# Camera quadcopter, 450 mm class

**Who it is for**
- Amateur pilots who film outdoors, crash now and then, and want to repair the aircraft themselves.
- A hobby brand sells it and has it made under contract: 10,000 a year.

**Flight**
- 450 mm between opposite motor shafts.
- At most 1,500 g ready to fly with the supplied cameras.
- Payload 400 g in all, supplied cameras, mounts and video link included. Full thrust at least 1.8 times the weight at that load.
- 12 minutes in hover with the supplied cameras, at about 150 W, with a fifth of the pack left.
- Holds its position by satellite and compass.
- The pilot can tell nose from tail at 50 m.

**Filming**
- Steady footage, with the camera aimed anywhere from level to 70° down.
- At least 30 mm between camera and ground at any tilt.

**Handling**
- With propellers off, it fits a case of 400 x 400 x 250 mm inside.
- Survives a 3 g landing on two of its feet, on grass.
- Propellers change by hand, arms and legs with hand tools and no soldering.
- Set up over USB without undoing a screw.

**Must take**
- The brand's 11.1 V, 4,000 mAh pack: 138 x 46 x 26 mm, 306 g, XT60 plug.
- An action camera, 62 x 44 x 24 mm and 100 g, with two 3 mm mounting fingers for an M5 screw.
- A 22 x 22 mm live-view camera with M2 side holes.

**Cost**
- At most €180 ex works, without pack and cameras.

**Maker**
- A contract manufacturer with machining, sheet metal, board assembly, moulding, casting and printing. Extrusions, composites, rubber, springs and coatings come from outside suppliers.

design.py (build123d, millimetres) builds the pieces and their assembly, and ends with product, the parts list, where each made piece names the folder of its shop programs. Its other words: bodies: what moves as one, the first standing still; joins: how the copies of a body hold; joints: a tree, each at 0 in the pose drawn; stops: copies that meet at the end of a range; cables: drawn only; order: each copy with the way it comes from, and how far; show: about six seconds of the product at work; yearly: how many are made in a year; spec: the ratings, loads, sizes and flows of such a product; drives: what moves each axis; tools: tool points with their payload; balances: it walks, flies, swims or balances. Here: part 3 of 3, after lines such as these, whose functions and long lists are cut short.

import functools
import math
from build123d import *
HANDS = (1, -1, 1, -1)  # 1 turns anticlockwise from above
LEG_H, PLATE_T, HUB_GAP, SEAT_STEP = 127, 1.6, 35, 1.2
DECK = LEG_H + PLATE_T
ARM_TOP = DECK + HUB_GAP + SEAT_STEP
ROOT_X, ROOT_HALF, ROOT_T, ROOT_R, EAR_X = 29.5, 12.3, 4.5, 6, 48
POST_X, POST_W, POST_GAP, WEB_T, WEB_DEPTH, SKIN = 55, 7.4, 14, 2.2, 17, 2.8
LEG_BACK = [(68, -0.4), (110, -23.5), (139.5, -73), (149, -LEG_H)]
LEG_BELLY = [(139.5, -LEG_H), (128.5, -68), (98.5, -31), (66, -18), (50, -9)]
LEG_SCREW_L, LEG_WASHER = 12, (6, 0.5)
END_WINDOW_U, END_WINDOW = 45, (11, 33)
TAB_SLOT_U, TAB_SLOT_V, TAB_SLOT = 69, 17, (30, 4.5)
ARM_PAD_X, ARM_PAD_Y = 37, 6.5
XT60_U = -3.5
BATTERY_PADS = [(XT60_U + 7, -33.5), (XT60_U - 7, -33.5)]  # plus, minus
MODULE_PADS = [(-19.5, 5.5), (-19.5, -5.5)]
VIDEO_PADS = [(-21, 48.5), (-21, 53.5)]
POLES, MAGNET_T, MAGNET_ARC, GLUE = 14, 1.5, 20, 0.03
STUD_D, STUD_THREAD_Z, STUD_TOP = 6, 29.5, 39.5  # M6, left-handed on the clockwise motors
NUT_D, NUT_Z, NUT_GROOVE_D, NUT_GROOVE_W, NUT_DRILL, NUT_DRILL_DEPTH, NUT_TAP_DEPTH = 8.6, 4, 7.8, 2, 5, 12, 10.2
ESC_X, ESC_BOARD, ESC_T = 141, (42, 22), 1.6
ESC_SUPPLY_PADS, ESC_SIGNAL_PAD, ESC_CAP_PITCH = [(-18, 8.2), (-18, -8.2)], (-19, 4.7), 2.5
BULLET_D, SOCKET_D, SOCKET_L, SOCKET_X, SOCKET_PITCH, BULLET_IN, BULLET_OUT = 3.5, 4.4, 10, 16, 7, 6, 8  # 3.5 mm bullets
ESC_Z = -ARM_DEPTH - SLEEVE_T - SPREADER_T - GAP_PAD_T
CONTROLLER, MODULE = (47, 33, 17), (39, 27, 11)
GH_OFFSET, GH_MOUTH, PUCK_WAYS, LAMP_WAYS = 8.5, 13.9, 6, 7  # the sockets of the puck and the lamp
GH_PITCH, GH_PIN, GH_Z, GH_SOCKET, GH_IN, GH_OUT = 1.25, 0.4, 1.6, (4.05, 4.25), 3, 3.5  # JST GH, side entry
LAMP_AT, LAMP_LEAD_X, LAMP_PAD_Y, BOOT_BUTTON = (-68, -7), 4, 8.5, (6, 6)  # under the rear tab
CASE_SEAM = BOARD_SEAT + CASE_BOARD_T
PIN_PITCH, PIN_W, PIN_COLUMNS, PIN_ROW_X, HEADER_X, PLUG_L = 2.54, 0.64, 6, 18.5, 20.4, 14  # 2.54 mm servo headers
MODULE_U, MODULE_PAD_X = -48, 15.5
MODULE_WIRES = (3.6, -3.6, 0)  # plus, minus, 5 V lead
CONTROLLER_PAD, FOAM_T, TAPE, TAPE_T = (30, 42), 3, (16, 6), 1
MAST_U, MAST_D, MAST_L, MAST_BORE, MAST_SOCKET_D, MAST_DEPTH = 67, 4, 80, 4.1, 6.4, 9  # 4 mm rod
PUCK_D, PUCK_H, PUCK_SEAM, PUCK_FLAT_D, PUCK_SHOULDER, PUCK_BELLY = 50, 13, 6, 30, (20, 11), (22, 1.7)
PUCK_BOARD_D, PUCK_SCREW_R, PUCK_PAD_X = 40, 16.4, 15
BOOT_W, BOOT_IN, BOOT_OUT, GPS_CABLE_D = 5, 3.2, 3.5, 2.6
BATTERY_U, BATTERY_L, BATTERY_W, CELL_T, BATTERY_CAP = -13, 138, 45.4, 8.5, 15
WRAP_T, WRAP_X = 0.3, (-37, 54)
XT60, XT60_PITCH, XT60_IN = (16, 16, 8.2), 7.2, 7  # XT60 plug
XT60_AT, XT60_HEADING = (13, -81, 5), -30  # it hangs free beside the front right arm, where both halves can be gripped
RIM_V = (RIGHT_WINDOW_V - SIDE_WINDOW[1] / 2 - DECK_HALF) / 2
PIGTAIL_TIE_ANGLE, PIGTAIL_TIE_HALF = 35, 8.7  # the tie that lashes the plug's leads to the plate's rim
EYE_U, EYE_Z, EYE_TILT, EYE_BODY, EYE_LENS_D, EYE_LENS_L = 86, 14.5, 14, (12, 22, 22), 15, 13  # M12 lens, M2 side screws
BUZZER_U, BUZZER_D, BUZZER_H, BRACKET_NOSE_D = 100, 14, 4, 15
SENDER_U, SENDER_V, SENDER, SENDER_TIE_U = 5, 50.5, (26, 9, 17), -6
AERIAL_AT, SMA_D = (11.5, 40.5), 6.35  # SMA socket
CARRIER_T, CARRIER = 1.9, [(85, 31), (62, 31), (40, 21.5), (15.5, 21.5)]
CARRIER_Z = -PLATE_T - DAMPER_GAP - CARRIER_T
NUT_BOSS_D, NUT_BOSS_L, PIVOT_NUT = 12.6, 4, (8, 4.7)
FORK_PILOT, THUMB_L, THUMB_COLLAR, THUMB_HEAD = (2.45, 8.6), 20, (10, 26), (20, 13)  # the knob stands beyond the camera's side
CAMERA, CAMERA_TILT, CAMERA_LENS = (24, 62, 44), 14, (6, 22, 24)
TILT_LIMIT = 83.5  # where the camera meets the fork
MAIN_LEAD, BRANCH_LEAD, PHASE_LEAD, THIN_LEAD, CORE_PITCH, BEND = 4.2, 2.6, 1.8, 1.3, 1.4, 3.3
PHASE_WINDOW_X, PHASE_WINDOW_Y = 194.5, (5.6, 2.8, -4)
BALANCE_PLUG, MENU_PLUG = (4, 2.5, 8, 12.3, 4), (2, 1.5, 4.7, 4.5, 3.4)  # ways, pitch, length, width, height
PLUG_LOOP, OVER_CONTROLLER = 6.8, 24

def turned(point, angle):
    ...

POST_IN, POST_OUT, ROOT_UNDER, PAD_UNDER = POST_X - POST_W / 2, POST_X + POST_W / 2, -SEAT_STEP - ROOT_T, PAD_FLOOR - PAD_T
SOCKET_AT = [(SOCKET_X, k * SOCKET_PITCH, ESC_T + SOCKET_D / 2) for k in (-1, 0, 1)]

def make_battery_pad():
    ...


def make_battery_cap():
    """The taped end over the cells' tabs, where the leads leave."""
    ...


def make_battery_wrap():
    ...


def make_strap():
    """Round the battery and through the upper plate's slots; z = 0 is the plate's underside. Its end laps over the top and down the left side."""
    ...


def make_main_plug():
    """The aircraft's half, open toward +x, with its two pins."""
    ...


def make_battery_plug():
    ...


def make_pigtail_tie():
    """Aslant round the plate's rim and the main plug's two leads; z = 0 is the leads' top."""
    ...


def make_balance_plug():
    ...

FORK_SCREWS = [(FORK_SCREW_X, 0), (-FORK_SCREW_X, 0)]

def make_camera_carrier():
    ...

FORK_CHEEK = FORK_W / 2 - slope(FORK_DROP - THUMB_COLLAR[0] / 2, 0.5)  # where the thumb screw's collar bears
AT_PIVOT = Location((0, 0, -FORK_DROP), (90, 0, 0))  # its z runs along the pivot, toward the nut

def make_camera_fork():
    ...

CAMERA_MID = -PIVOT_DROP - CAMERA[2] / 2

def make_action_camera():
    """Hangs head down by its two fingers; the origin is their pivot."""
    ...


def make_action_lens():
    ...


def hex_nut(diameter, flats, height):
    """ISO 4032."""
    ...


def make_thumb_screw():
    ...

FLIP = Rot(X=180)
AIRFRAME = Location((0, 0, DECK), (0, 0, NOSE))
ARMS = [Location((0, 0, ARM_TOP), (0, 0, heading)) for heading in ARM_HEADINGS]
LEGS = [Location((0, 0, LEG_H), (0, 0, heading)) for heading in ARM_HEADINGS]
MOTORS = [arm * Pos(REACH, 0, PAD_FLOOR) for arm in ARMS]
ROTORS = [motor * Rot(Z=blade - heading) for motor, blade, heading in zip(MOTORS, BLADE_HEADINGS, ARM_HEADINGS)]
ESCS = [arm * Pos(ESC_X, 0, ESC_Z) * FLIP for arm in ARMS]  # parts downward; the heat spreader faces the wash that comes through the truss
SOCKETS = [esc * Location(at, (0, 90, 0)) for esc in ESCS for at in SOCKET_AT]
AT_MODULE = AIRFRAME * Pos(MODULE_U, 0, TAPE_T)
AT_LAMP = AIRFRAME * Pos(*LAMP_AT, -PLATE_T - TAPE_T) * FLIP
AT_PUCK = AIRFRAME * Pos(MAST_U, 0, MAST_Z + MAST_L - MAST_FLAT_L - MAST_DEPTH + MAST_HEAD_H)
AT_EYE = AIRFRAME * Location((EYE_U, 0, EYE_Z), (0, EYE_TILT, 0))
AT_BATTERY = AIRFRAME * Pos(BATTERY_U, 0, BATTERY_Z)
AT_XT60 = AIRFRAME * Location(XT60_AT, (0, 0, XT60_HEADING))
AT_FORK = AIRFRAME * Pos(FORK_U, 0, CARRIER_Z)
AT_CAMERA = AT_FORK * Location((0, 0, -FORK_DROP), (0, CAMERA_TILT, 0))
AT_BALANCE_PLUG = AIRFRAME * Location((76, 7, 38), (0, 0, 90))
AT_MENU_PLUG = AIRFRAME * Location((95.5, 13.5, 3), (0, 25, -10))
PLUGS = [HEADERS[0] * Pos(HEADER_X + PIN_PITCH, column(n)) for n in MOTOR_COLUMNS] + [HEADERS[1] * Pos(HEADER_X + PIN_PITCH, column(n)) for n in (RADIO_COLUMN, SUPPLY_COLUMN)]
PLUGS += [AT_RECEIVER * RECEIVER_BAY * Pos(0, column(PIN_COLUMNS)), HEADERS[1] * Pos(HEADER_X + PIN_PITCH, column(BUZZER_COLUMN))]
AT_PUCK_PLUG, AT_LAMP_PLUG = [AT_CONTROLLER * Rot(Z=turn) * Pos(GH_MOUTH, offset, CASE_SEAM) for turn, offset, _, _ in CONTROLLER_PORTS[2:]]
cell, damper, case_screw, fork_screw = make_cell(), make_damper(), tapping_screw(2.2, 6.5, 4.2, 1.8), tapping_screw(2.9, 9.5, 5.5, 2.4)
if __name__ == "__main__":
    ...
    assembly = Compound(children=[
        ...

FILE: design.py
        AIRFRAME * Pos(Z=CARRIER_Z) * make_camera_carrier(),  # Camera carrier-1
        AT_FORK * make_camera_fork(),  # Camera fork-1
        *[AT_FORK * Pos(x, y, CARRIER_T) * fork_screw for x, y in FORK_SCREWS],  # Fork screw
        AT_FORK * AT_PIVOT * FLIP * Pos(Z=FORK_CHEEK) * make_thumb_screw(),  # Thumb screw-1
        AT_FORK * AT_PIVOT * Pos(Z=FORK_CHEEK) * hex_nut(5, *PIVOT_NUT),  # Pivot nut-1
        AT_CAMERA * make_action_camera(),  # Action camera-1
        AT_CAMERA * Pos(CAMERA[0] / 2, (CAMERA_LENS[1] - CAMERA[1]) / 2 + 1, CAMERA_MID + (CAMERA_LENS[2] - CAMERA[2]) / 2 + 1) * make_action_lens(),  # Action camera lens-1
        AIRFRAME * Pos(Z=HUB_GAP + PLATE_T) * make_battery_pad(),  # Battery pad-1
        *[AT_BATTERY * Pos(Z=WRAP_T + k * CELL_T) * cell for k in range(3)],  # Battery cell
        AT_BATTERY * Pos(Z=WRAP_T) * make_battery_cap(),  # Battery end-1
        AT_BATTERY * make_battery_wrap(),  # Battery wrap-1
        AIRFRAME * Pos(Z=HUB_GAP) * make_strap(),  # Battery strap-1
        AT_XT60 * make_main_plug(),  # Main plug-1
        AIRFRAME * Location((XT60_U, RIM_V, MAIN_LEAD + 0.15), (0, 0, -90 - PIGTAIL_TIE_ANGLE)) * make_pigtail_tie(),  # Pigtail tie-1
        AT_XT60 * Pos(XT60[0]) * make_battery_plug(),  # Battery plug-1
        AT_BALANCE_PLUG * make_balance_plug(),  # Balance plug-1
    ])

# ---------------------------------------------------------------- wiring


def spot(place, point=(0, 0, 0)):
    return (place * Pos(*point)).position


def heading(place, way):
    return spot(place, way) - spot(place)


def on(place, *points):
    return [spot(place, point) for point in points]


def lead(diameter, colour, corners):
    """A cable along straight runs, with a bend of a little over three diameters at each corner."""
    ways = [(b - a).normalized() for a, b in zip(corners, corners[1:])]
    through = [(corners[0], ways[0])]
    for corner, before, after in zip(corners[1:], ways, ways[1:]):
        half = math.radians(before.get_angle(after)) / 2
        radius = BEND * diameter
        run = radius * math.tan(half)
        through += [(corner - before * run, before), (corner + (after - before).normalized() * (radius / math.cos(half) - radius), (before + after).normalized()), (corner + after * run, after)]
    through.append((corners[-1], ways[-1]))
    return {"d": diameter, "finish": colour, "through": [["frame", [round(v, 2) for v in at], [round(v, 3) for v in way]] for at, way in through]}


def ribbon(colours, corners, first, last):
    """Thin cores side by side. first and last are the step from core to core at the two ends; the band twists evenly between them."""
    runs = [b - a for a, b in zip(corners, corners[1:])]
    ways = [run.normalized() for run in runs]
    mitres = [(a + b).normalized() for a, b in zip(ways, ways[1:])]
    across = [(first - ways[0] * first.dot(ways[0])).normalized()]
    for mitre in mitres:
        across.append(across[-1] - mitre * (2 * across[-1].dot(mitre)))
    twist = math.degrees(math.atan2(across[-1].cross(last).dot(ways[-1]), across[-1].dot(last))) / sum(run.length for run in runs[1:-1])
    steps = [first]
    for k, mitre in enumerate(mitres):
        step = across[k].rotate(Axis((0, 0, 0), ways[k]), twist * sum(run.length for run in runs[1:k + 1])) * CORE_PITCH
        steps.append(step - ways[k] * (step.dot(mitre) / ways[k].dot(mitre)))
    return [lead(THIN_LEAD, colour, [corner + step * (n - (len(colours) - 1) / 2) for corner, step in zip(corners, steps + [last])]) for n, colour in enumerate(colours)]


RED, BLACK, YELLOW, BROWN, ORANGE, BLUE = "#a5281e rubber", "black rubber", "#c9b52c plastic", "#6d4022 plastic", "#d1731f plastic", "#2c3566 rubber"
POLARITY, SERVO = ((1, RED), (-1, BLACK)), (BROWN, RED, ORANGE)  # a servo lead's minus, 5 V and signal
PLUG_Z, PIN_STEP = FOAM_T + CASE_SEAM + 1.5 * PIN_PITCH, Vector(0, 0, PIN_PITCH)


def plug_end(place, out):
    """The back of a servo plug, and a point behind it."""
    return on(place, *[(PLUG_L + x, 0, 1.5 * PIN_PITCH) for x in (0, out)])


def plug_loop(place):
    """Out of one of the flight controller's plugs and up past its top."""
    back, corner = plug_end(place, PLUG_LOOP)
    return [back, corner, corner + Vector(0, 0, OVER_CONTROLLER - PLUG_Z)]


def arm_leads(k):
    """Supply pair and servo lead pass between the posts to the speed controller; three phases go on through the truss to the motor."""
    arm, esc, deck = ARMS[k], ESCS[k], DECK - ARM_TOP
    leads = []
    for (side, colour), (x, y) in zip(POLARITY, ESC_SUPPLY_PADS):
        lying, pad, gap = deck + BRANCH_LEAD / 2, -side * ARM_PAD_Y, -side * 4.4
        leads.append(lead(BRANCH_LEAD, colour, on(arm, (ARM_PAD_X - 1, pad, lying), (ARM_PAD_X + 4, pad, lying), (POST_IN, gap, deck + 11), (POST_OUT + 6, gap, deck + 17))
                          + on(esc, (x - 28, y, ESC_T + BRANCH_LEAD / 2), (x, y, ESC_T + BRANCH_LEAD / 2))))
    x, y = ESC_SIGNAL_PAD
    way = plug_loop(PLUGS[k]) + on(arm, (ROOT_X + 4, 0, deck + OVER_CONTROLLER), (POST_X, 0, deck + 15), (POST_OUT + 8, 0, deck + 15)) + on(esc, (x - 18, y, ESC_T + THIN_LEAD / 2), (x, y, ESC_T + THIN_LEAD / 2))
    leads += ribbon(SERVO[::2], way, PIN_STEP * 2, heading(esc, (0, CORE_PITCH, 0)))
    for n, (colour, window) in enumerate(zip((RED, BLACK, BLUE), PHASE_WINDOW_Y)):
        y = (1 - n) * (PHASE_LEAD + 0.2)
        start = on(MOTORS[k], (-8.2, y, 4.85), (-11.5, y, 3), (-18, y, 3.9))
        end = on(SOCKETS[3 * k + n], *[(0, 0, SOCKET_L + BULLET_OUT + z) for z in (5, 0)])
        if (k, n) == (3, 2):  # this one is led round the outside of its rail
            leads.append(lead(PHASE_LEAD, BROWN, start + on(arm, (199, -10, 1.6), (194, -19, 1.6), (190, -21, -13), (190, -8, -17)) + end))
        else:
            leads.append(lead(PHASE_LEAD, colour, start + on(arm, (PHASE_WINDOW_X, window, 1.4), (PHASE_WINDOW_X, window, ESC_Z - SOCKET_AT[0][2])) + end))
    return leads


def battery_leads():
    """From the pack's nose in a loop beside the front right arm and under it to the plug, then over the plate's rim to the pads.
    The two leads cross on the way, so that the fields of the loop's halves cancel at the compass."""
    nose, lying, leads = BATTERY_U + BATTERY_L / 2, MAIN_LEAD / 2 + 0.05, []
    loops = ([(nose, -18, 54), (80, -23, 47.5), (75, -48, 42), (71, -46, 19), (85, -78, 3)], [(nose, -16, 45), (63, -37, 40), (101, -39, 39), (94, -70, 14)])
    for (side, colour), loop, swing, pad in zip(POLARITY, loops, (41, 43), BATTERY_PADS):
        pole = side * XT60_PITCH / 2
        leads.append(lead(MAIN_LEAD, colour, on(AIRFRAME, *loop) + on(AT_XT60, (swing, pole, 0), (2 * XT60[0] - XT60_IN, pole, 0))))
        back = (XT60_U + pole - XT60_AT[0] - turned((0, pole), XT60_HEADING)[0]) / math.cos(math.radians(XT60_HEADING))
        over_rim = on(AIRFRAME, (XT60_U + pole, RIM_V - 4, lying), (XT60_U + pole, RIM_V + 7, lying), (*pad, lying))
        leads.append(lead(MAIN_LEAD, colour, on(AT_XT60, (0, pole, 0), (back, pole, 0)) + over_rim))
    balance = on(AIRFRAME, (nose, 15, 48), (76, 15, 48), (76, -10, 51), (76, -10, 38)) + on(AT_BALANCE_PLUG, (0, 0, 0))
    return leads + ribbon((BLACK, BLACK, BLACK, RED), balance, heading(AIRFRAME, (0, CORE_PITCH, 0)), heading(AT_BALANCE_PLUG, (0, -BALANCE_PLUG[1], 0)))


def hub_leads():
    lying, sender, back, beside = CASE_SEAM + THIN_LEAD / 2, SENDER_U - SENDER[0] / 2, -EYE_BODY[0] / 2, (MAST_D + GPS_CABLE_D) / 2 + 0.1
    leads = [lead(THIN_LEAD, colour, on(AIRFRAME, (*pad, THIN_LEAD / 2)) + on(AT_MODULE, (MODULE[0] / 2 + 2.5, y, lying), (MODULE_PAD_X, y, lying)))
             for (_, colour), pad, y in zip(POLARITY, MODULE_PADS, MODULE_WIRES)]
    leads += [lead(THIN_LEAD, colour, on(AIRFRAME, (u, v, THIN_LEAD / 2), (sender - 4, v, 6), (sender, v, 6))) for (_, colour), (u, v) in zip(POLARITY, VIDEO_PADS)]
    five_volts = on(AT_MODULE, (MODULE_PAD_X, MODULE_WIRES[2], lying), (26, MODULE_WIRES[2], lying), (26, MODULE_WIRES[2], OVER_CONTROLLER + 3)) + on(AIRFRAME, (-14.5, -22, 27)) + plug_loop(PLUGS[5])[::-1]
    radio = plug_end(PLUGS[6], 12) + on(AIRFRAME, (-58, -24, 15), (-38, -17, 16)) + plug_loop(PLUGS[4])[::-1]
    video = on(AT_EYE, (back, -6, 3)) + on(AIRFRAME, (73, -8, 19), (78, -20, 19), (87, -12, 28), (90, 10, 28), (88, 20, 15), (85, 24, 6.5), (34, 16, 12), (17, 33, 13), (16, SENDER_V - SENDER[1] / 2, 13))
    menu = on(AT_EYE, (back, 6, -6)) + on(AIRFRAME, (73.5, 6, 10), (73.5, 16.5, 9.5), (87, 15.5, 6)) + on(AT_MENU_PLUG, (0, 0, 0))
    alarm = on(AIRFRAME, (BUZZER_U - BUZZER_D / 2, 0, -2.6), (END_WINDOW_U, 0, -2.6), (END_WINDOW_U, 0, 22), (14, -14, 21.8)) + plug_loop(PLUGS[7])[::-1]
    leads += ribbon((BLACK, RED), alarm, heading(AIRFRAME, (0, CORE_PITCH, 0)), PIN_STEP * 2)
    leads += ribbon(SERVO, five_volts, heading(AT_MODULE, (0, CORE_PITCH, 0)), PIN_STEP) + ribbon(SERVO, radio, PIN_STEP, PIN_STEP)
    leads += ribbon((BLACK, BLACK, YELLOW), video, heading(AT_EYE, (0, 0, CORE_PITCH)), Vector(0, 0, CORE_PITCH))
    leads += ribbon((BLACK, BLACK), menu, heading(AT_EYE, (0, 0, CORE_PITCH)), heading(AT_MENU_PLUG, (0, MENU_PLUG[1], 0)))
    # six cores in one sheath; its loop is kept at three diameters' radius
    satellite = on(AT_PUCK, (PUCK_PAD_X, 0, PUCK_SEAM), (37, 0, PUCK_SEAM), (37, 0, -11), (0, beside, -13)) + on(AIRFRAME, (MAST_U, beside, 28), (48, GH_OFFSET, 28))
    satellite += on(AT_PUCK_PLUG, (GH_OUT + 16, 0, GH_Z), (GH_OUT, 0, GH_Z))
    # seven cores in one sheath, over the power module and down a slot of the rear tab
    lamp = on(AT_LAMP_PLUG, (GH_OUT, 0, GH_Z), (GH_OUT + 4.5, 0, GH_Z)) + on(AIRFRAME, (-31, -GH_OFFSET, 20), (LAMP_AT[0] + LAMP_LEAD_X, TAB_SLOT_V, 20))
    lamp += on(AT_LAMP, *[(LAMP_LEAD_X, y, CASE_SEAM + GPS_CABLE_D / 2 + 0.05) for y in (LAMP_AT[1] - TAB_SLOT_V, -LAMP_PAD_Y)])
    return leads + [lead(GPS_CABLE_D, BLACK, satellite), lead(GPS_CABLE_D, BLACK, lamp)]


# Rails
#   11.1 V: the pack, 100 A; 13 A in hover, 46 A at full speed and 60 A at the peak, by 12 AWG leads and the XT60 plug to the lower plate's two copper faces.
#     The thin branches are fused: 1 A for the video transmitter on the plate, 2 A in the power module. The motors' are not: one that opened would drop the aircraft.
#     A flight pack has no cut-off. The flight controller reads its voltage through the power module, sounds the buzzer and lands; it is charged by its balance lead.
#   5 V: the power module's step-down converter, 2 A; 0.4 A to flight controller, status lamp, radio receiver and satellite receiver.
#     Each speed controller has a 5 V regulator of its own for its processor, 30 mA.
#   3.3 V: a regulator on the flight controller and one in the puck, 0.1 A each at most.
# Loads
#   Each motor, 15 A peak: its own speed controller, a 20 A bridge of six transistors, by three 20 AWG phases with bullet plugs; a 16 AWG pair
#     feeds it from the plate, and a servo lead brings its pulse from the flight controller. It reads the rotor's angle from the idle phase.
#     All four are plugged alike; the controllers of the two clockwise motors are programmed to step the phases in reverse.
#     Braking is switched off in all four: the motors freewheel to slow down, so that the self-tightening propellers are never unscrewed.
#   Gyroscopes, accelerometers and barometer: on the flight controller's board. Satellite receiver and compass: its serial and I2C ports, by the puck's cable.
#   Status lamp, red and green, 40 mA each: two of its outputs, by the lamp's cable. That cable also brings its USB port and its boot pin out to the lamp's case,
#     so that it is set up, calibrated and given new firmware with every lead in place and no screw undone.
#   Radio receiver: its serial input, by a servo lead. Buzzer: one of its timer outputs, by two cores through the plate's front window.
#   Video transmitter: 11.1 V from the plate; it feeds the small camera 5 V by the video lead. The action camera runs on its own cell and has no lead.
#   The servo plugs go in one way up, under the ribs of the hoods, and 5 V lies only on middle pins, so a wrong column harms nothing. Puck and lamp have keyed plugs of unlike widths.
#   There is no brake, encoder or stop button: disarming by radio stops the motors, and the XT60 plug cuts the supply.
cables = [cable for k in range(4) for cable in arm_leads(k)] + battery_leads() + hub_leads()

# ---------------------------------------------------------------- product


def copies(name, *numbers):
    return [f"{name}-{n}" for n in numbers]


def made(folder, material, finish, **more):
    return {"folder": folder, "material": material, "finish": finish, **more}


def bought(name, material, finish, grams, **more):
    return {"bought": name, "material": material, "finish": finish, "grams": grams, **more}


def thread(male, d, pitch, start, end):
    return {"male": male, "d": d, "pitch": pitch, "from": list(start), "to": list(end)}


def put(names, way=None, travel=30, **more):
    step = {"put": [names] if isinstance(names, str) else names, **more}
    return {**step, "from": [round(v, 4) for v in way], "travel": travel} if way else step


def group(name, *steps):
    return {"group": name, "steps": list(steps)}


UP, DOWN = (0, 0, 1), (0, 0, -1)
FORWARD, LEFT = heading(AIRFRAME, (1, 0, 0)), heading(AIRFRAME, (0, 1, 0))
STATOR, PACK, ACTION = "wound stator 2212, 12 teeth, 920 rpm/V, 15 A", "lithium polymer pack 3S 11.1 V 4000 mAh 25C with balance lead", "action camera 4K with its own cell"

STUD = [thread(True, STUD_D, 1, (0, 0, STUD_THREAD_Z), (0, 0, STUD_TOP))]
DOME = [thread(False, STUD_D, 1, (0, 0, NUT_Z), (0, 0, NUT_Z + NUT_TAP_DEPTH))]

pieces = {
    "Lower plate": made("lower_plate", "FR4", "black plastic"),
    "Upper plate": made("upper_plate", "FR4", "black plastic"),
    "White arm": made("arm", "PA6-GF30", "#e8e6df plastic"),
    "Red arm": made("arm", "PA6-GF30", "#7a1622 plastic"),
    "Leg": made("leg", "PA6", "#e9e4d8 plastic"),
    "Insert": {"bought": "INSERT M2.5x4"},
    "Post insert": {"bought": "INSERT M2.5x5.7"},
    # plate, leg and motor screws go in with medium thread locker; the small camera's have a locking patch
    "Plate screw": {"bought": "ISO7380 M2.5x6", "finish": "blackened steel"},
    "Leg screw": bought("socket cap screw M2.5 x 12 with captive washer", "steel", "blackened steel", 0.8, threads=[thread(True, 2.5, 0.45, (0, 0, 0), (0, 0, LEG_WASHER[1] - LEG_SCREW_L))]),
    "Motor screw": {"bought": "ISO4762 M3x8", "finish": "blackened steel"},
    "Motor base": made("motor_base", "aluminium 6061-T6", "#8b8d92 anodised"),
    "Stator core": bought(STATOR, "electrical steel", "#4d5a50 paint", 14),
    "Stator winding": bought(STATOR, "copper", "copper", 8.5),
    "Bearing outer ring": {"bought": "BEARING 684"},
    "Bearing inner ring": {"bought": "BEARING 684"},
    "Bell ring": made("bell_ring", "mild steel S235", "#8b8d92 paint"),
    "Magnet": bought("neodymium arc magnet N45SH 12 x 4.5 x 1.5", "neodymium", "nickel", 0.58),
    "Bell cap": made("bell_cap", "aluminium 6061-T6", "#8b8d92 anodised"),
    "Balancing putty": bought("epoxy balancing putty, a dab", "epoxy", "#2f5fb0 plastic", 0.02),
    "Right-hand shaft": made("shaft_right", "stainless steel 420", "stainless steel", threads=STUD),
    "Left-hand shaft": made("shaft_left", "stainless steel 420", "stainless steel", threads=STUD),
    "Thrust washer": bought("brass shim washer 4 x 5.6 x 0.5", "brass", "brass", 0.05),
    "E-clip": {"bought": "DIN6799 3.2"},
    "Anticlockwise propeller": made("propeller_ccw", "PA6-GF30", "#e6e4e0 plastic"),
    "Clockwise propeller": made("propeller_cw", "PA6-GF30", "#e6e4e0 plastic"),
    "Silver dome nut": made("dome_nut_right", "aluminium 6061-T6", "aluminium", threads=DOME),
    "Black dome nut": made("dome_nut_left", "aluminium 6061-T6", "black anodised", threads=DOME),
    "Speed controller board": made("speed_controller", "FR4", "#1f3f7a plastic"),
    "Thermal pad": made("thermal_pad", "silicone", "#9aa3ad rubber"),
    "Heat spreader": made("heat_spreader", "aluminium 5052-H32", "aluminium"),
    "Capacitor": bought("electrolytic capacitor 220 uF 25 V, low ESR, 6.3 x 11", "aluminium", "black plastic", 0.5),
    "Bullet socket": bought("bullet connector 3.5 mm, socket, 40 A", "brass", "gold", 0.7),
    "Bullet plug": bought("bullet connector 3.5 mm, sleeved plug, 40 A", "brass", "black rubber", 0.7),
    "Shrink sleeve": bought("heat-shrink sleeve 30 mm flat, 56 long", "polyolefin", "#17151f plastic", 1, flexible=True),
    "Cable tie": bought("cable tie 3.6 x 140, nylon, 180 N", "pa66", "natural white nylon", 0.55, flexible=True),
    "Tape wrap": bought("clear adhesive tape, 25 wide, wound three times round", "PP tape", "clear", 0.6, flexible=True),
    "Lead tie": bought("cable tie 2.5 x 100, nylon, 80 N", "pa66", "#9c2a22 plastic", 0.15, flexible=True),
    "Short wrap": bought("clear adhesive tape, 18 wide, wound three times round", "PP tape", "clear", 0.4, flexible=True),
    "Rail tie": bought("cable tie 2.5 x 100, nylon, 80 N", "pa66", "#b8301f plastic", 0.15, flexible=True),
    "Lead tape": bought("insulating tape, 9 wide", "PVC tape", "#8e2420 plastic", 0.2, flexible=True),
    "Cloth tape": bought("cloth adhesive tape, a strip 36 long", "cloth tape", "#6b5a5c fabric", 0.1, flexible=True),
    "Controller pad": made("controller_pad", "foam", "black foam"),
    "Controller base": made("controller_base", "ABS", "black plastic"),
    "Flight controller board": made("flight_controller", "FR4", "green plastic"),
    "Controller cover": made("controller_cover", "ABS", "#e98a1c plastic"),
    "Pin header": bought("pin header 3x6, 2.54 mm pitch, angled", "brass in nylon", "black plastic", 1.3),
    "Servo plug": bought("servo plug, 3 ways, 2.54 mm, keyed", "nylon", "black plastic", 0.3),
    "Puck socket": bought("JST GH socket, 6 ways, side entry, SM06B-GHS-TB", "nylon", "#e8e0c8 plastic", 0.2),
    "Puck plug": bought("JST GH plug, 6 ways, keyed, GHR-06V-S", "nylon", "white plastic", 0.15),
    "Lamp socket": bought("JST GH socket, 7 ways, side entry, SM07B-GHS-TB", "nylon", "#e8e0c8 plastic", 0.2),
    "Lamp plug": bought("JST GH plug, 7 ways, keyed, GHR-07V-S", "nylon", "white plastic", 0.15),
    "Lamp base": made("module_base", "ABS", "black plastic"),
    "Lamp board": made("status_lamp", "FR4", "white plastic"),
    "USB socket": bought("USB micro-B socket with through-hole legs, Molex 105017-0001", "steel and nylon", "nickel", 0.25),
    "Lamp cover": made("lamp_cover", "PC", "clear"),
    "Power module base": made("module_base", "ABS", "black plastic"),
    "Power module board": made("power_module", "FR4", "green plastic"),
    "Power module cover": made("module_cover", "ABS", "black plastic"),
    "Puck base": made("puck_base", "ASA", "#e6ddcc plastic"),
    "Satellite receiver board": made("satellite_receiver", "FR4", "green plastic"),
    "Puck cover": made("puck_cover", "ASA", "#e6ddcc plastic"),
    "Cable boot": bought("strain relief boot, bonded on a 2.6 mm cable", "rubber", "grey rubber", 0.2),
    "Case screw": {"bought": "TAPPING 2.2x6.5"},
    "Mast head": made("mast_head", "aluminium A380", "aluminium"),
    "Mast": bought("pultruded carbon rod 4 x 80, cut with a flat at each end", "carbon fibre", "black plastic", 1.5),
    "Mast foot": made("mast_foot", "aluminium A380", "aluminium"),
    "Mast screw": {"bought": "ISO4762 M3x12", "finish": "blackened steel"},
    "Mast washer": {"bought": "ISO7089 M3"},
    "Mast nut": {"bought": "ISO10511 M3"},
    "Tape strip": made("tape_strip", "foam", "grey foam"),
    "Radio receiver": bought("radio receiver 2.4 GHz, 6 channels with serial output and built-in antenna, 5 V 0.1 A", "ABS", "black plastic", 11),
    "Video transmitter": bought("video transmitter 5.8 GHz 200 mW, 7 to 24 V, 5 V output, SMA socket", "sleeved board", "#b8902a plastic", 13,
                                threads=[thread(True, SMA_D, 0.706, (AERIAL_AT[0] - SENDER_U, AERIAL_AT[1] - SENDER_V, z), (AERIAL_AT[0] - SENDER_U, AERIAL_AT[1] - SENDER_V, z - 7)) for z in (-TAPE_T - PLATE_T,)]),
    "Transmitter tie": bought("cable tie 2.5 x 100, nylon, 80 N", "pa66", "#5a1a1c plastic", 0.2, flexible=True),
    "Video antenna": bought("cloverleaf antenna 5.8 GHz with SMA plug", "plastic", "black plastic", 9, threads=[thread(False, SMA_D, 0.706, (0, 0, 0), (0, 0, -6.5))]),
    "Camera bracket": made("camera_bracket", "aluminium 5052-H32", "black anodised"),
    "Buzzer": bought("piezo buzzer 14 x 4 with leads, 3.3 V 2 mA, for an outside drive", "PBT", "black plastic", 0.8),
    "Small camera": bought("video camera 22 x 22 with M12 lens, 5 V 0.2 A", "ABS", "black plastic", 10,
                           threads=[thread(False, 2, 0.4, (0, side * EYE_BODY[1] / 2, 0), (0, side * (EYE_BODY[1] / 2 - 4), 0)) for side in (1, -1)]),
    "Camera screw": {"bought": "ISO4762 M2x4", "finish": "blackened steel"},
    "Menu plug": bought("plug, 2 ways, 1.5 mm", "nylon", "#d2b81e plastic", 0.2),
    "Damper": bought("camera damper ball 9 x 6 for 4.5 mm holes", "silicone", "black rubber", 0.4),
    "Anti-drop pin": bought("anti-drop pin for camera dampers", "pa66", "white plastic", 0.1),
    "Anti-drop washer": bought("snap washer for an anti-drop pin", "pa66", "white plastic", 0.05, flexible=True),
    "Camera carrier": made("camera_carrier", "aluminium 5052-H32", "black anodised"),
    "Camera fork": made("camera_fork", "PA6-GF30", "#9a9c9f plastic"),
    "Fork screw": {"bought": "TAPPING 2.9x9.5"},
    "Thumb screw": bought("long action camera thumb screw M5 x 20 with plastic collar and knob", "steel and nylon", "black plastic", 9, threads=[thread(True, 5, 0.8, (0, 0, 0), (0, 0, -THUMB_L))]),
    "Pivot nut": {"bought": "ISO4032 M5"},
    "Action camera": bought(ACTION, "PC", "#5d6063 plastic", 92),
    "Action camera lens": bought(ACTION, "glass", "black plastic", 8),
    "Battery pad": made("battery_pad", "rubber EPDM", "black rubber"),
    "Battery cell": bought(PACK, "lithium polymer pouch", "#c4c6c9 plastic", 96),
    "Battery end": bought(PACK, "taped terminals", "#aeb1b4 plastic", 14),
    "Battery wrap": bought(PACK, "PVC tape", "#6f9a2c plastic", 4, flexible=True),
    "Battery strap": bought("hook-and-loop strap 24 x 250", "fabric", "black fabric", 5),
    "Main plug": bought("XT60 plug, pins, 60 A", "nylon and brass", "#e2b719 plastic", 3.5),
    "Pigtail tie": bought("cable tie 3.6 x 140, nylon, 180 N", "pa66", "black plastic", 0.35, flexible=True),
    "Battery plug": bought("XT60 plug, sockets, 60 A", "nylon and brass", "#e2b719 plastic", 3.5),
    "Balance plug": bought("balance plug, 4 ways, 2.5 mm", "nylon", "white plastic", 0.4),
}

bodies, joins, joints, drives, order = {"frame": ["Lower plate-1"]}, [], [], [], []
for k, name in enumerate(("front right", "front left", "rear left", "rear right")):
    n, pair, out = k + 1, k // 2 + 1, heading(ARMS[k], (1, 0, 0))
    one = lambda piece: f"{piece}-{n}"
    some = lambda piece, count: copies(piece, *range(count * k + 1, count * n + 1))
    arm_name = f"{'White' if k < 2 else 'Red'} arm-{k % 2 + 1}"
    shaft_name, prop, dome_nut = [f"{piece}-{pair}" for piece in (("Right-hand shaft", "Anticlockwise propeller", "Silver dome nut") if HANDS[k] > 0 else ("Left-hand shaft", "Clockwise propeller", "Black dome nut"))]
    magnets, inners, outers = some("Magnet", POLES), some("Bearing inner ring", 2), some("Bearing outer ring", 2)
    upper_inserts, lower_inserts, sockets, bullets = some("Insert", 4), some("Post insert", 2), some("Bullet socket", 3), some("Bullet plug", 3)
    board = one("Speed controller board")
    binding, hold, fitted = (one("Cable tie"), "tie", "tied") if k < 3 else ("Tape wrap-1", "glue", "wound")
    bodies[f"{name} rotor"] = [one("Bell cap"), one("Bell ring"), *magnets, one("Balancing putty"), shaft_name, *inners, one("Thrust washer"), one("E-clip"), prop, dome_nut]
    joints.append({"name": name, "type": "hinge", "on": "frame", "moves": f"{name} rotor", "at": list(spot(MOTORS[k])), "axis": [0, 0, HANDS[k]]})
    # 920 rpm/V is 0.0104 N m/A: 10 A steadily, 15 A at the peak. The propeller takes 0.05 N m in hover at 5100 rpm and 0.115 N m at 7900 rpm, which 11.1 V reaches
    drives.append({"joint": name, "by": [one("Stator core"), one("Bell ring")], "rated": 0.1, "peak": 0.15, "speed": 7900 * 6})
    joins += [[c, arm_name, "press"] for c in upper_inserts + lower_inserts] + [[c, one("Motor base"), "press"] for c in outers] + [[c, one("Bell ring"), "glue"] for c in magnets]
    joins += [[one("Balancing putty"), one("Bell ring"), "glue"], [one("Leg"), "Lower plate-1", "press"]]
    joins += [[one("Stator core"), one("Motor base"), "glue"], [one("Bell cap"), one("Bell ring"), "press"], [shaft_name, one("Bell cap"), "press"], [one("E-clip"), shaft_name, "snap"], [prop, dome_nut, "overmould"]]
    joins += [[c, board, "solder"] for c in sockets + [one("Capacitor")]] + [[a, b, "press"] for a, b in zip(bullets, sockets)]
    joins += [[one("Thermal pad"), board, "glue"], [one("Heat spreader"), one("Thermal pad"), "glue"], [one("Shrink sleeve"), board, "crimp"], [binding, arm_name, hold], [binding, one("Shrink sleeve"), hold]]
    order += [
        group(f"bell {n}", put(one("Bell cap")), put(shaft_name, DOWN), put(one("Bell ring"), DOWN), put(magnets, DOWN), put(one("Balancing putty"), DOWN, 10)),
        group(f"motor {n}", put(one("Motor base")), put([outers[0], inners[0]], DOWN, 10), put([outers[1], inners[1]], UP, 10), put([one("Stator core"), one("Stator winding")], UP),
              put(f"@bell {n}", UP), put(one("Thrust washer"), DOWN, 10), put(one("E-clip"), heading(ROTORS[k], (-1, 0, 0)), 10)),
        group(f"speed controller {n}", put(board), put(sockets + [one("Capacitor")], DOWN, 10), put(one("Thermal pad"), UP, 10), put(one("Heat spreader"), UP, 10), put(one("Shrink sleeve"), out, 70)),
        group(f"arm {n}", put(arm_name), put(upper_inserts, UP, 10), put(lower_inserts, DOWN, 10), put(f"@motor {n}", UP), put(some("Motor screw", 4), DOWN, 60),
              put(f"@speed controller {n}", DOWN), put(binding, in_place=fitted), put(bullets, out, 10)),
        group(f"propeller {n}", put(dome_nut), put(prop, DOWN)),  # the hub is moulded over the nut, not pushed on
    ]

bodies["action camera"] = ["Action camera-1", "Action camera lens-1"]
joints.append({"name": "camera tilt", "type": "hinge", "on": "frame", "moves": "action camera", "at": list(spot(AT_CAMERA)), "axis": list(LEFT),
               "range": [-TILT_LIMIT - CAMERA_TILT, TILT_LIMIT - CAMERA_TILT], "holds_by": ["Camera fork-1", "Action camera-1"]})
joins += [["Lead tie-1", "White arm-1", "tie"], ["Lead tie-2", "Red arm-1", "tie"], ["Controller pad-1", "Lower plate-1", "glue"], ["Controller base-1", "Controller pad-1", "glue"]]
joins += [[c, "Flight controller board-1", "solder"] for c in copies("Pin header", 1, 2)]
joins += [[c, "Pin header-1", "press"] for c in copies("Servo plug", 1, 2, 3, 4)] + [[c, "Pin header-2", "press"] for c in copies("Servo plug", 5, 6, 8)] + [["Servo plug-7", "Radio receiver-1", "press"]]
for unit in ("Puck", "Lamp"):
    joins += [[f"{unit} socket-1", "Flight controller board-1", "solder"], [f"{unit} plug-1", f"{unit} socket-1", "press"]]
joins += [["USB socket-1", "Lamp board-1", "solder"], ["Pigtail tie-1", "Lower plate-1", "tie"], ["Pivot nut-1", "Camera fork-1", "press"]]
joins += [["Short wrap-1", "White arm-1", "glue"], ["Rail tie-1", "White arm-2", "tie"], ["Lead tape-1", "Red arm-1", "glue"], ["Cloth tape-1", "Red arm-1", "glue"]]
for n, unit in enumerate(["Power module base-1"] * 2 + ["Radio receiver-1"] * 2 + ["Video transmitter-1"] + ["Lamp base-1"] * 2, 1):
    joins += [[f"Tape strip-{n}", "Lower plate-1", "glue"], [unit, f"Tape strip-{n}", "glue"]]
joins += [["Transmitter tie-1", "Lower plate-1", "tie"], ["Transmitter tie-1", "Video transmitter-1", "tie"], ["Buzzer-1", "Camera bracket-1", "glue"]]
joins += [["Mast-1", "Mast foot-1", "glue"], ["Mast-1", "Mast head-1", "glue"], ["Puck base-1", "Mast head-1", "glue"], ["Battery plug-1", "Main plug-1", "press"]]
joins += [[c, plate, "snap"] for c in copies("Damper", 1, 2, 3, 4) for plate in ("Lower plate-1", "Camera carrier-1")]
joins += [[f"Anti-drop washer-{n}", f"Anti-drop pin-{n}", "snap"] for n in (1, 2, 3, 4)]
joins += [["Action camera lens-1", "Action camera-1", "glue"], ["Battery pad-1", "Upper plate-1", "glue"], ["Battery strap-1", "Upper plate-1", "tie"], ["Battery strap-1", "Battery wrap-1", "tie"]]
order += [
    group("flight controller board", put("Flight controller board-1"), put([*copies("Pin header", 1, 2), "Puck socket-1", "Lamp socket-1"], UP, 10)),
    group("flight controller", put("Controller base-1"), put("@flight controller board", UP), put("Controller cover-1", UP), put(copies("Case screw", 1, 2, 3, 4), DOWN, 15)),
    group("power module", put("Power module base-1"), put("Power module board-1", UP), put("Power module cover-1", UP), put(copies("Case screw", 5, 6, 7, 8), DOWN, 15)),
    group("status lamp", put("Lamp base-1"), put("Lamp board-1", DOWN), put("USB socket-1", DOWN, 10), put("Lamp cover-1", DOWN), put(copies("Case screw", 12, 13, 14, 15), UP, 15)),
    group("puck", put("Puck base-1"), put("Satellite receiver board-1", UP), put("Cable boot-1", UP), put("Puck cover-1", UP), put(copies("Case screw", 9, 10, 11), DOWN, 15), put("Mast head-1", DOWN), put("Mast-1", DOWN)),
    group("small camera", put("Camera bracket-1"), put("Buzzer-1", DOWN, 10), put("Small camera-1", UP), put("Camera screw-1", -LEFT, 10), put("Camera screw-2", LEFT, 10)),
    group("camera mount", put("Camera carrier-1"), put("Camera fork-1", DOWN), put(copies("Fork screw", 1, 2), UP, 15), put("Pivot nut-1", -LEFT, 10), put(copies("Damper", 1, 2, 3, 4), UP, 10)),
    group("battery", put("Battery cell-1"), put("Battery cell-2", UP), put("Battery cell-3", UP), put("Battery end-1", FORWARD), put("Battery wrap-1", in_place="wound")),
    put("Lower plate-1"),
    put(copies("Leg", 1, 2, 3, 4), DOWN),
    put("@small camera", UP), put("Mast foot-1", UP), put(copies("Mast screw", 1, 2), UP), put(copies("Mast washer", 1, 2), DOWN, 10), put(copies("Mast nut", 1, 2), DOWN, 10),
    put("@camera mount", DOWN, 15), put(copies("Anti-drop pin", 1, 2, 3, 4), UP, 50), put(copies("Anti-drop washer", 1, 2, 3, 4), DOWN, 10),
    # the legs stay on their pegs, so one gripper holds each arm on its own pegs while the other drives the screws
    *[step for k in range(4) for step in (put(f"@arm {k + 1}", UP, 60), put(copies("Leg screw", 2 * k + 1, 2 * k + 2), DOWN, 50))],
    put("Main plug-1", UP), put("Pigtail tie-1", in_place="tied"),
    put(["Controller pad-1", *copies("Tape strip", 1, 2, 3, 4, 5)], UP, 10), put(copies("Tape strip", 6, 7), DOWN, 10), put("@status lamp", DOWN, 15),
    put("@flight controller", UP, 50), put("Lamp plug-1", -FORWARD, 10), put("@power module", UP, 15), put("Radio receiver-1", UP),
    *[put(plug, LEFT, 10) for plug in copies("Servo plug", 1, 2, 3, 4)], *[put(plug, -LEFT, 10) for plug in copies("Servo plug", 5, 6, 8, 7)],
    put("Video transmitter-1", UP), put("Transmitter tie-1", in_place="tied"), put("Video antenna-1", DOWN, 10),
    put("Upper plate-1", UP), put(copies("Plate screw", *range(1, 17)), UP, 15), put("@puck", UP), put("Puck plug-1", FORWARD, 10),
    put([*copies("Lead tie", 1, 2), "Rail tie-1"], in_place="tied"), put(["Short wrap-1", "Lead tape-1"], in_place="wound"), put("Cloth tape-1", heading(ARMS[2], (0, -1, 0)), 10),
    put(bodies["action camera"], DOWN), put("Thumb screw-1", LEFT, 22), put("Menu plug-1", FORWARD, 15),
    put("Battery pad-1", UP, 10), put("@battery", -FORWARD, 140), put("Battery strap-1", in_place="wound"), put("Balance plug-1", FORWARD, 15),
    *[put(f"@propeller {n}", UP) for n in (1, 2, 3, 4)], put("Battery plug-1", heading(AT_XT60, (1, 0, 0)), 15),
]

SPIN = [joint["name"] for joint in joints[:4]]
product = {
    "name": "Camera quadcopter, 450 mm",
    "yearly": 10000,
    "pieces": pieces,
    "bodies": bodies,
    "joins": joins,
    "joints": joints,
    "stops": [{"joint": "camera tilt", "at": side * TILT_LIMIT - CAMERA_TILT, "between": ["Action camera-1", "Camera fork-1"]} for side in (1, -1)],
    "drives": drives,
    "tools": [{"on": "Camera carrier-1", "at": list(spot(AT_CAMERA)), "payload_kg": 0.4}],
    "balances": True,
    "cables": cables,
    "order": order,
    "show": [
        {"move": {"camera tilt": 60}, "seconds": 0.8},
        {"move": {"camera tilt": -25}, "seconds": 0.8},
        {"move": {**dict.fromkeys(SPIN, 360), "camera tilt": 0}, "seconds": 1},
        {"move": dict.fromkeys(SPIN, 1440), "seconds": 1, "steady": True},
        {"move": dict.fromkeys(SPIN, 5760), "seconds": 2.5, "steady": True},
    ],
    "spec": {"grams": 1330, "volts": 11.1, "watts": 150, "run_hours": 0.2,
             "loads": [{"on": "Motor base-1", "newtons": 7.6, "way": list(UP), "at": list(spot(MOTORS[0]))},
                       {"on": "Leg-1", "newtons": 22, "way": list(UP), "at": list(spot(LEGS[0], ((LEG_BACK[-1][0] + LEG_BELLY[0][0]) / 2, 0, -LEG_H)))}]},
}
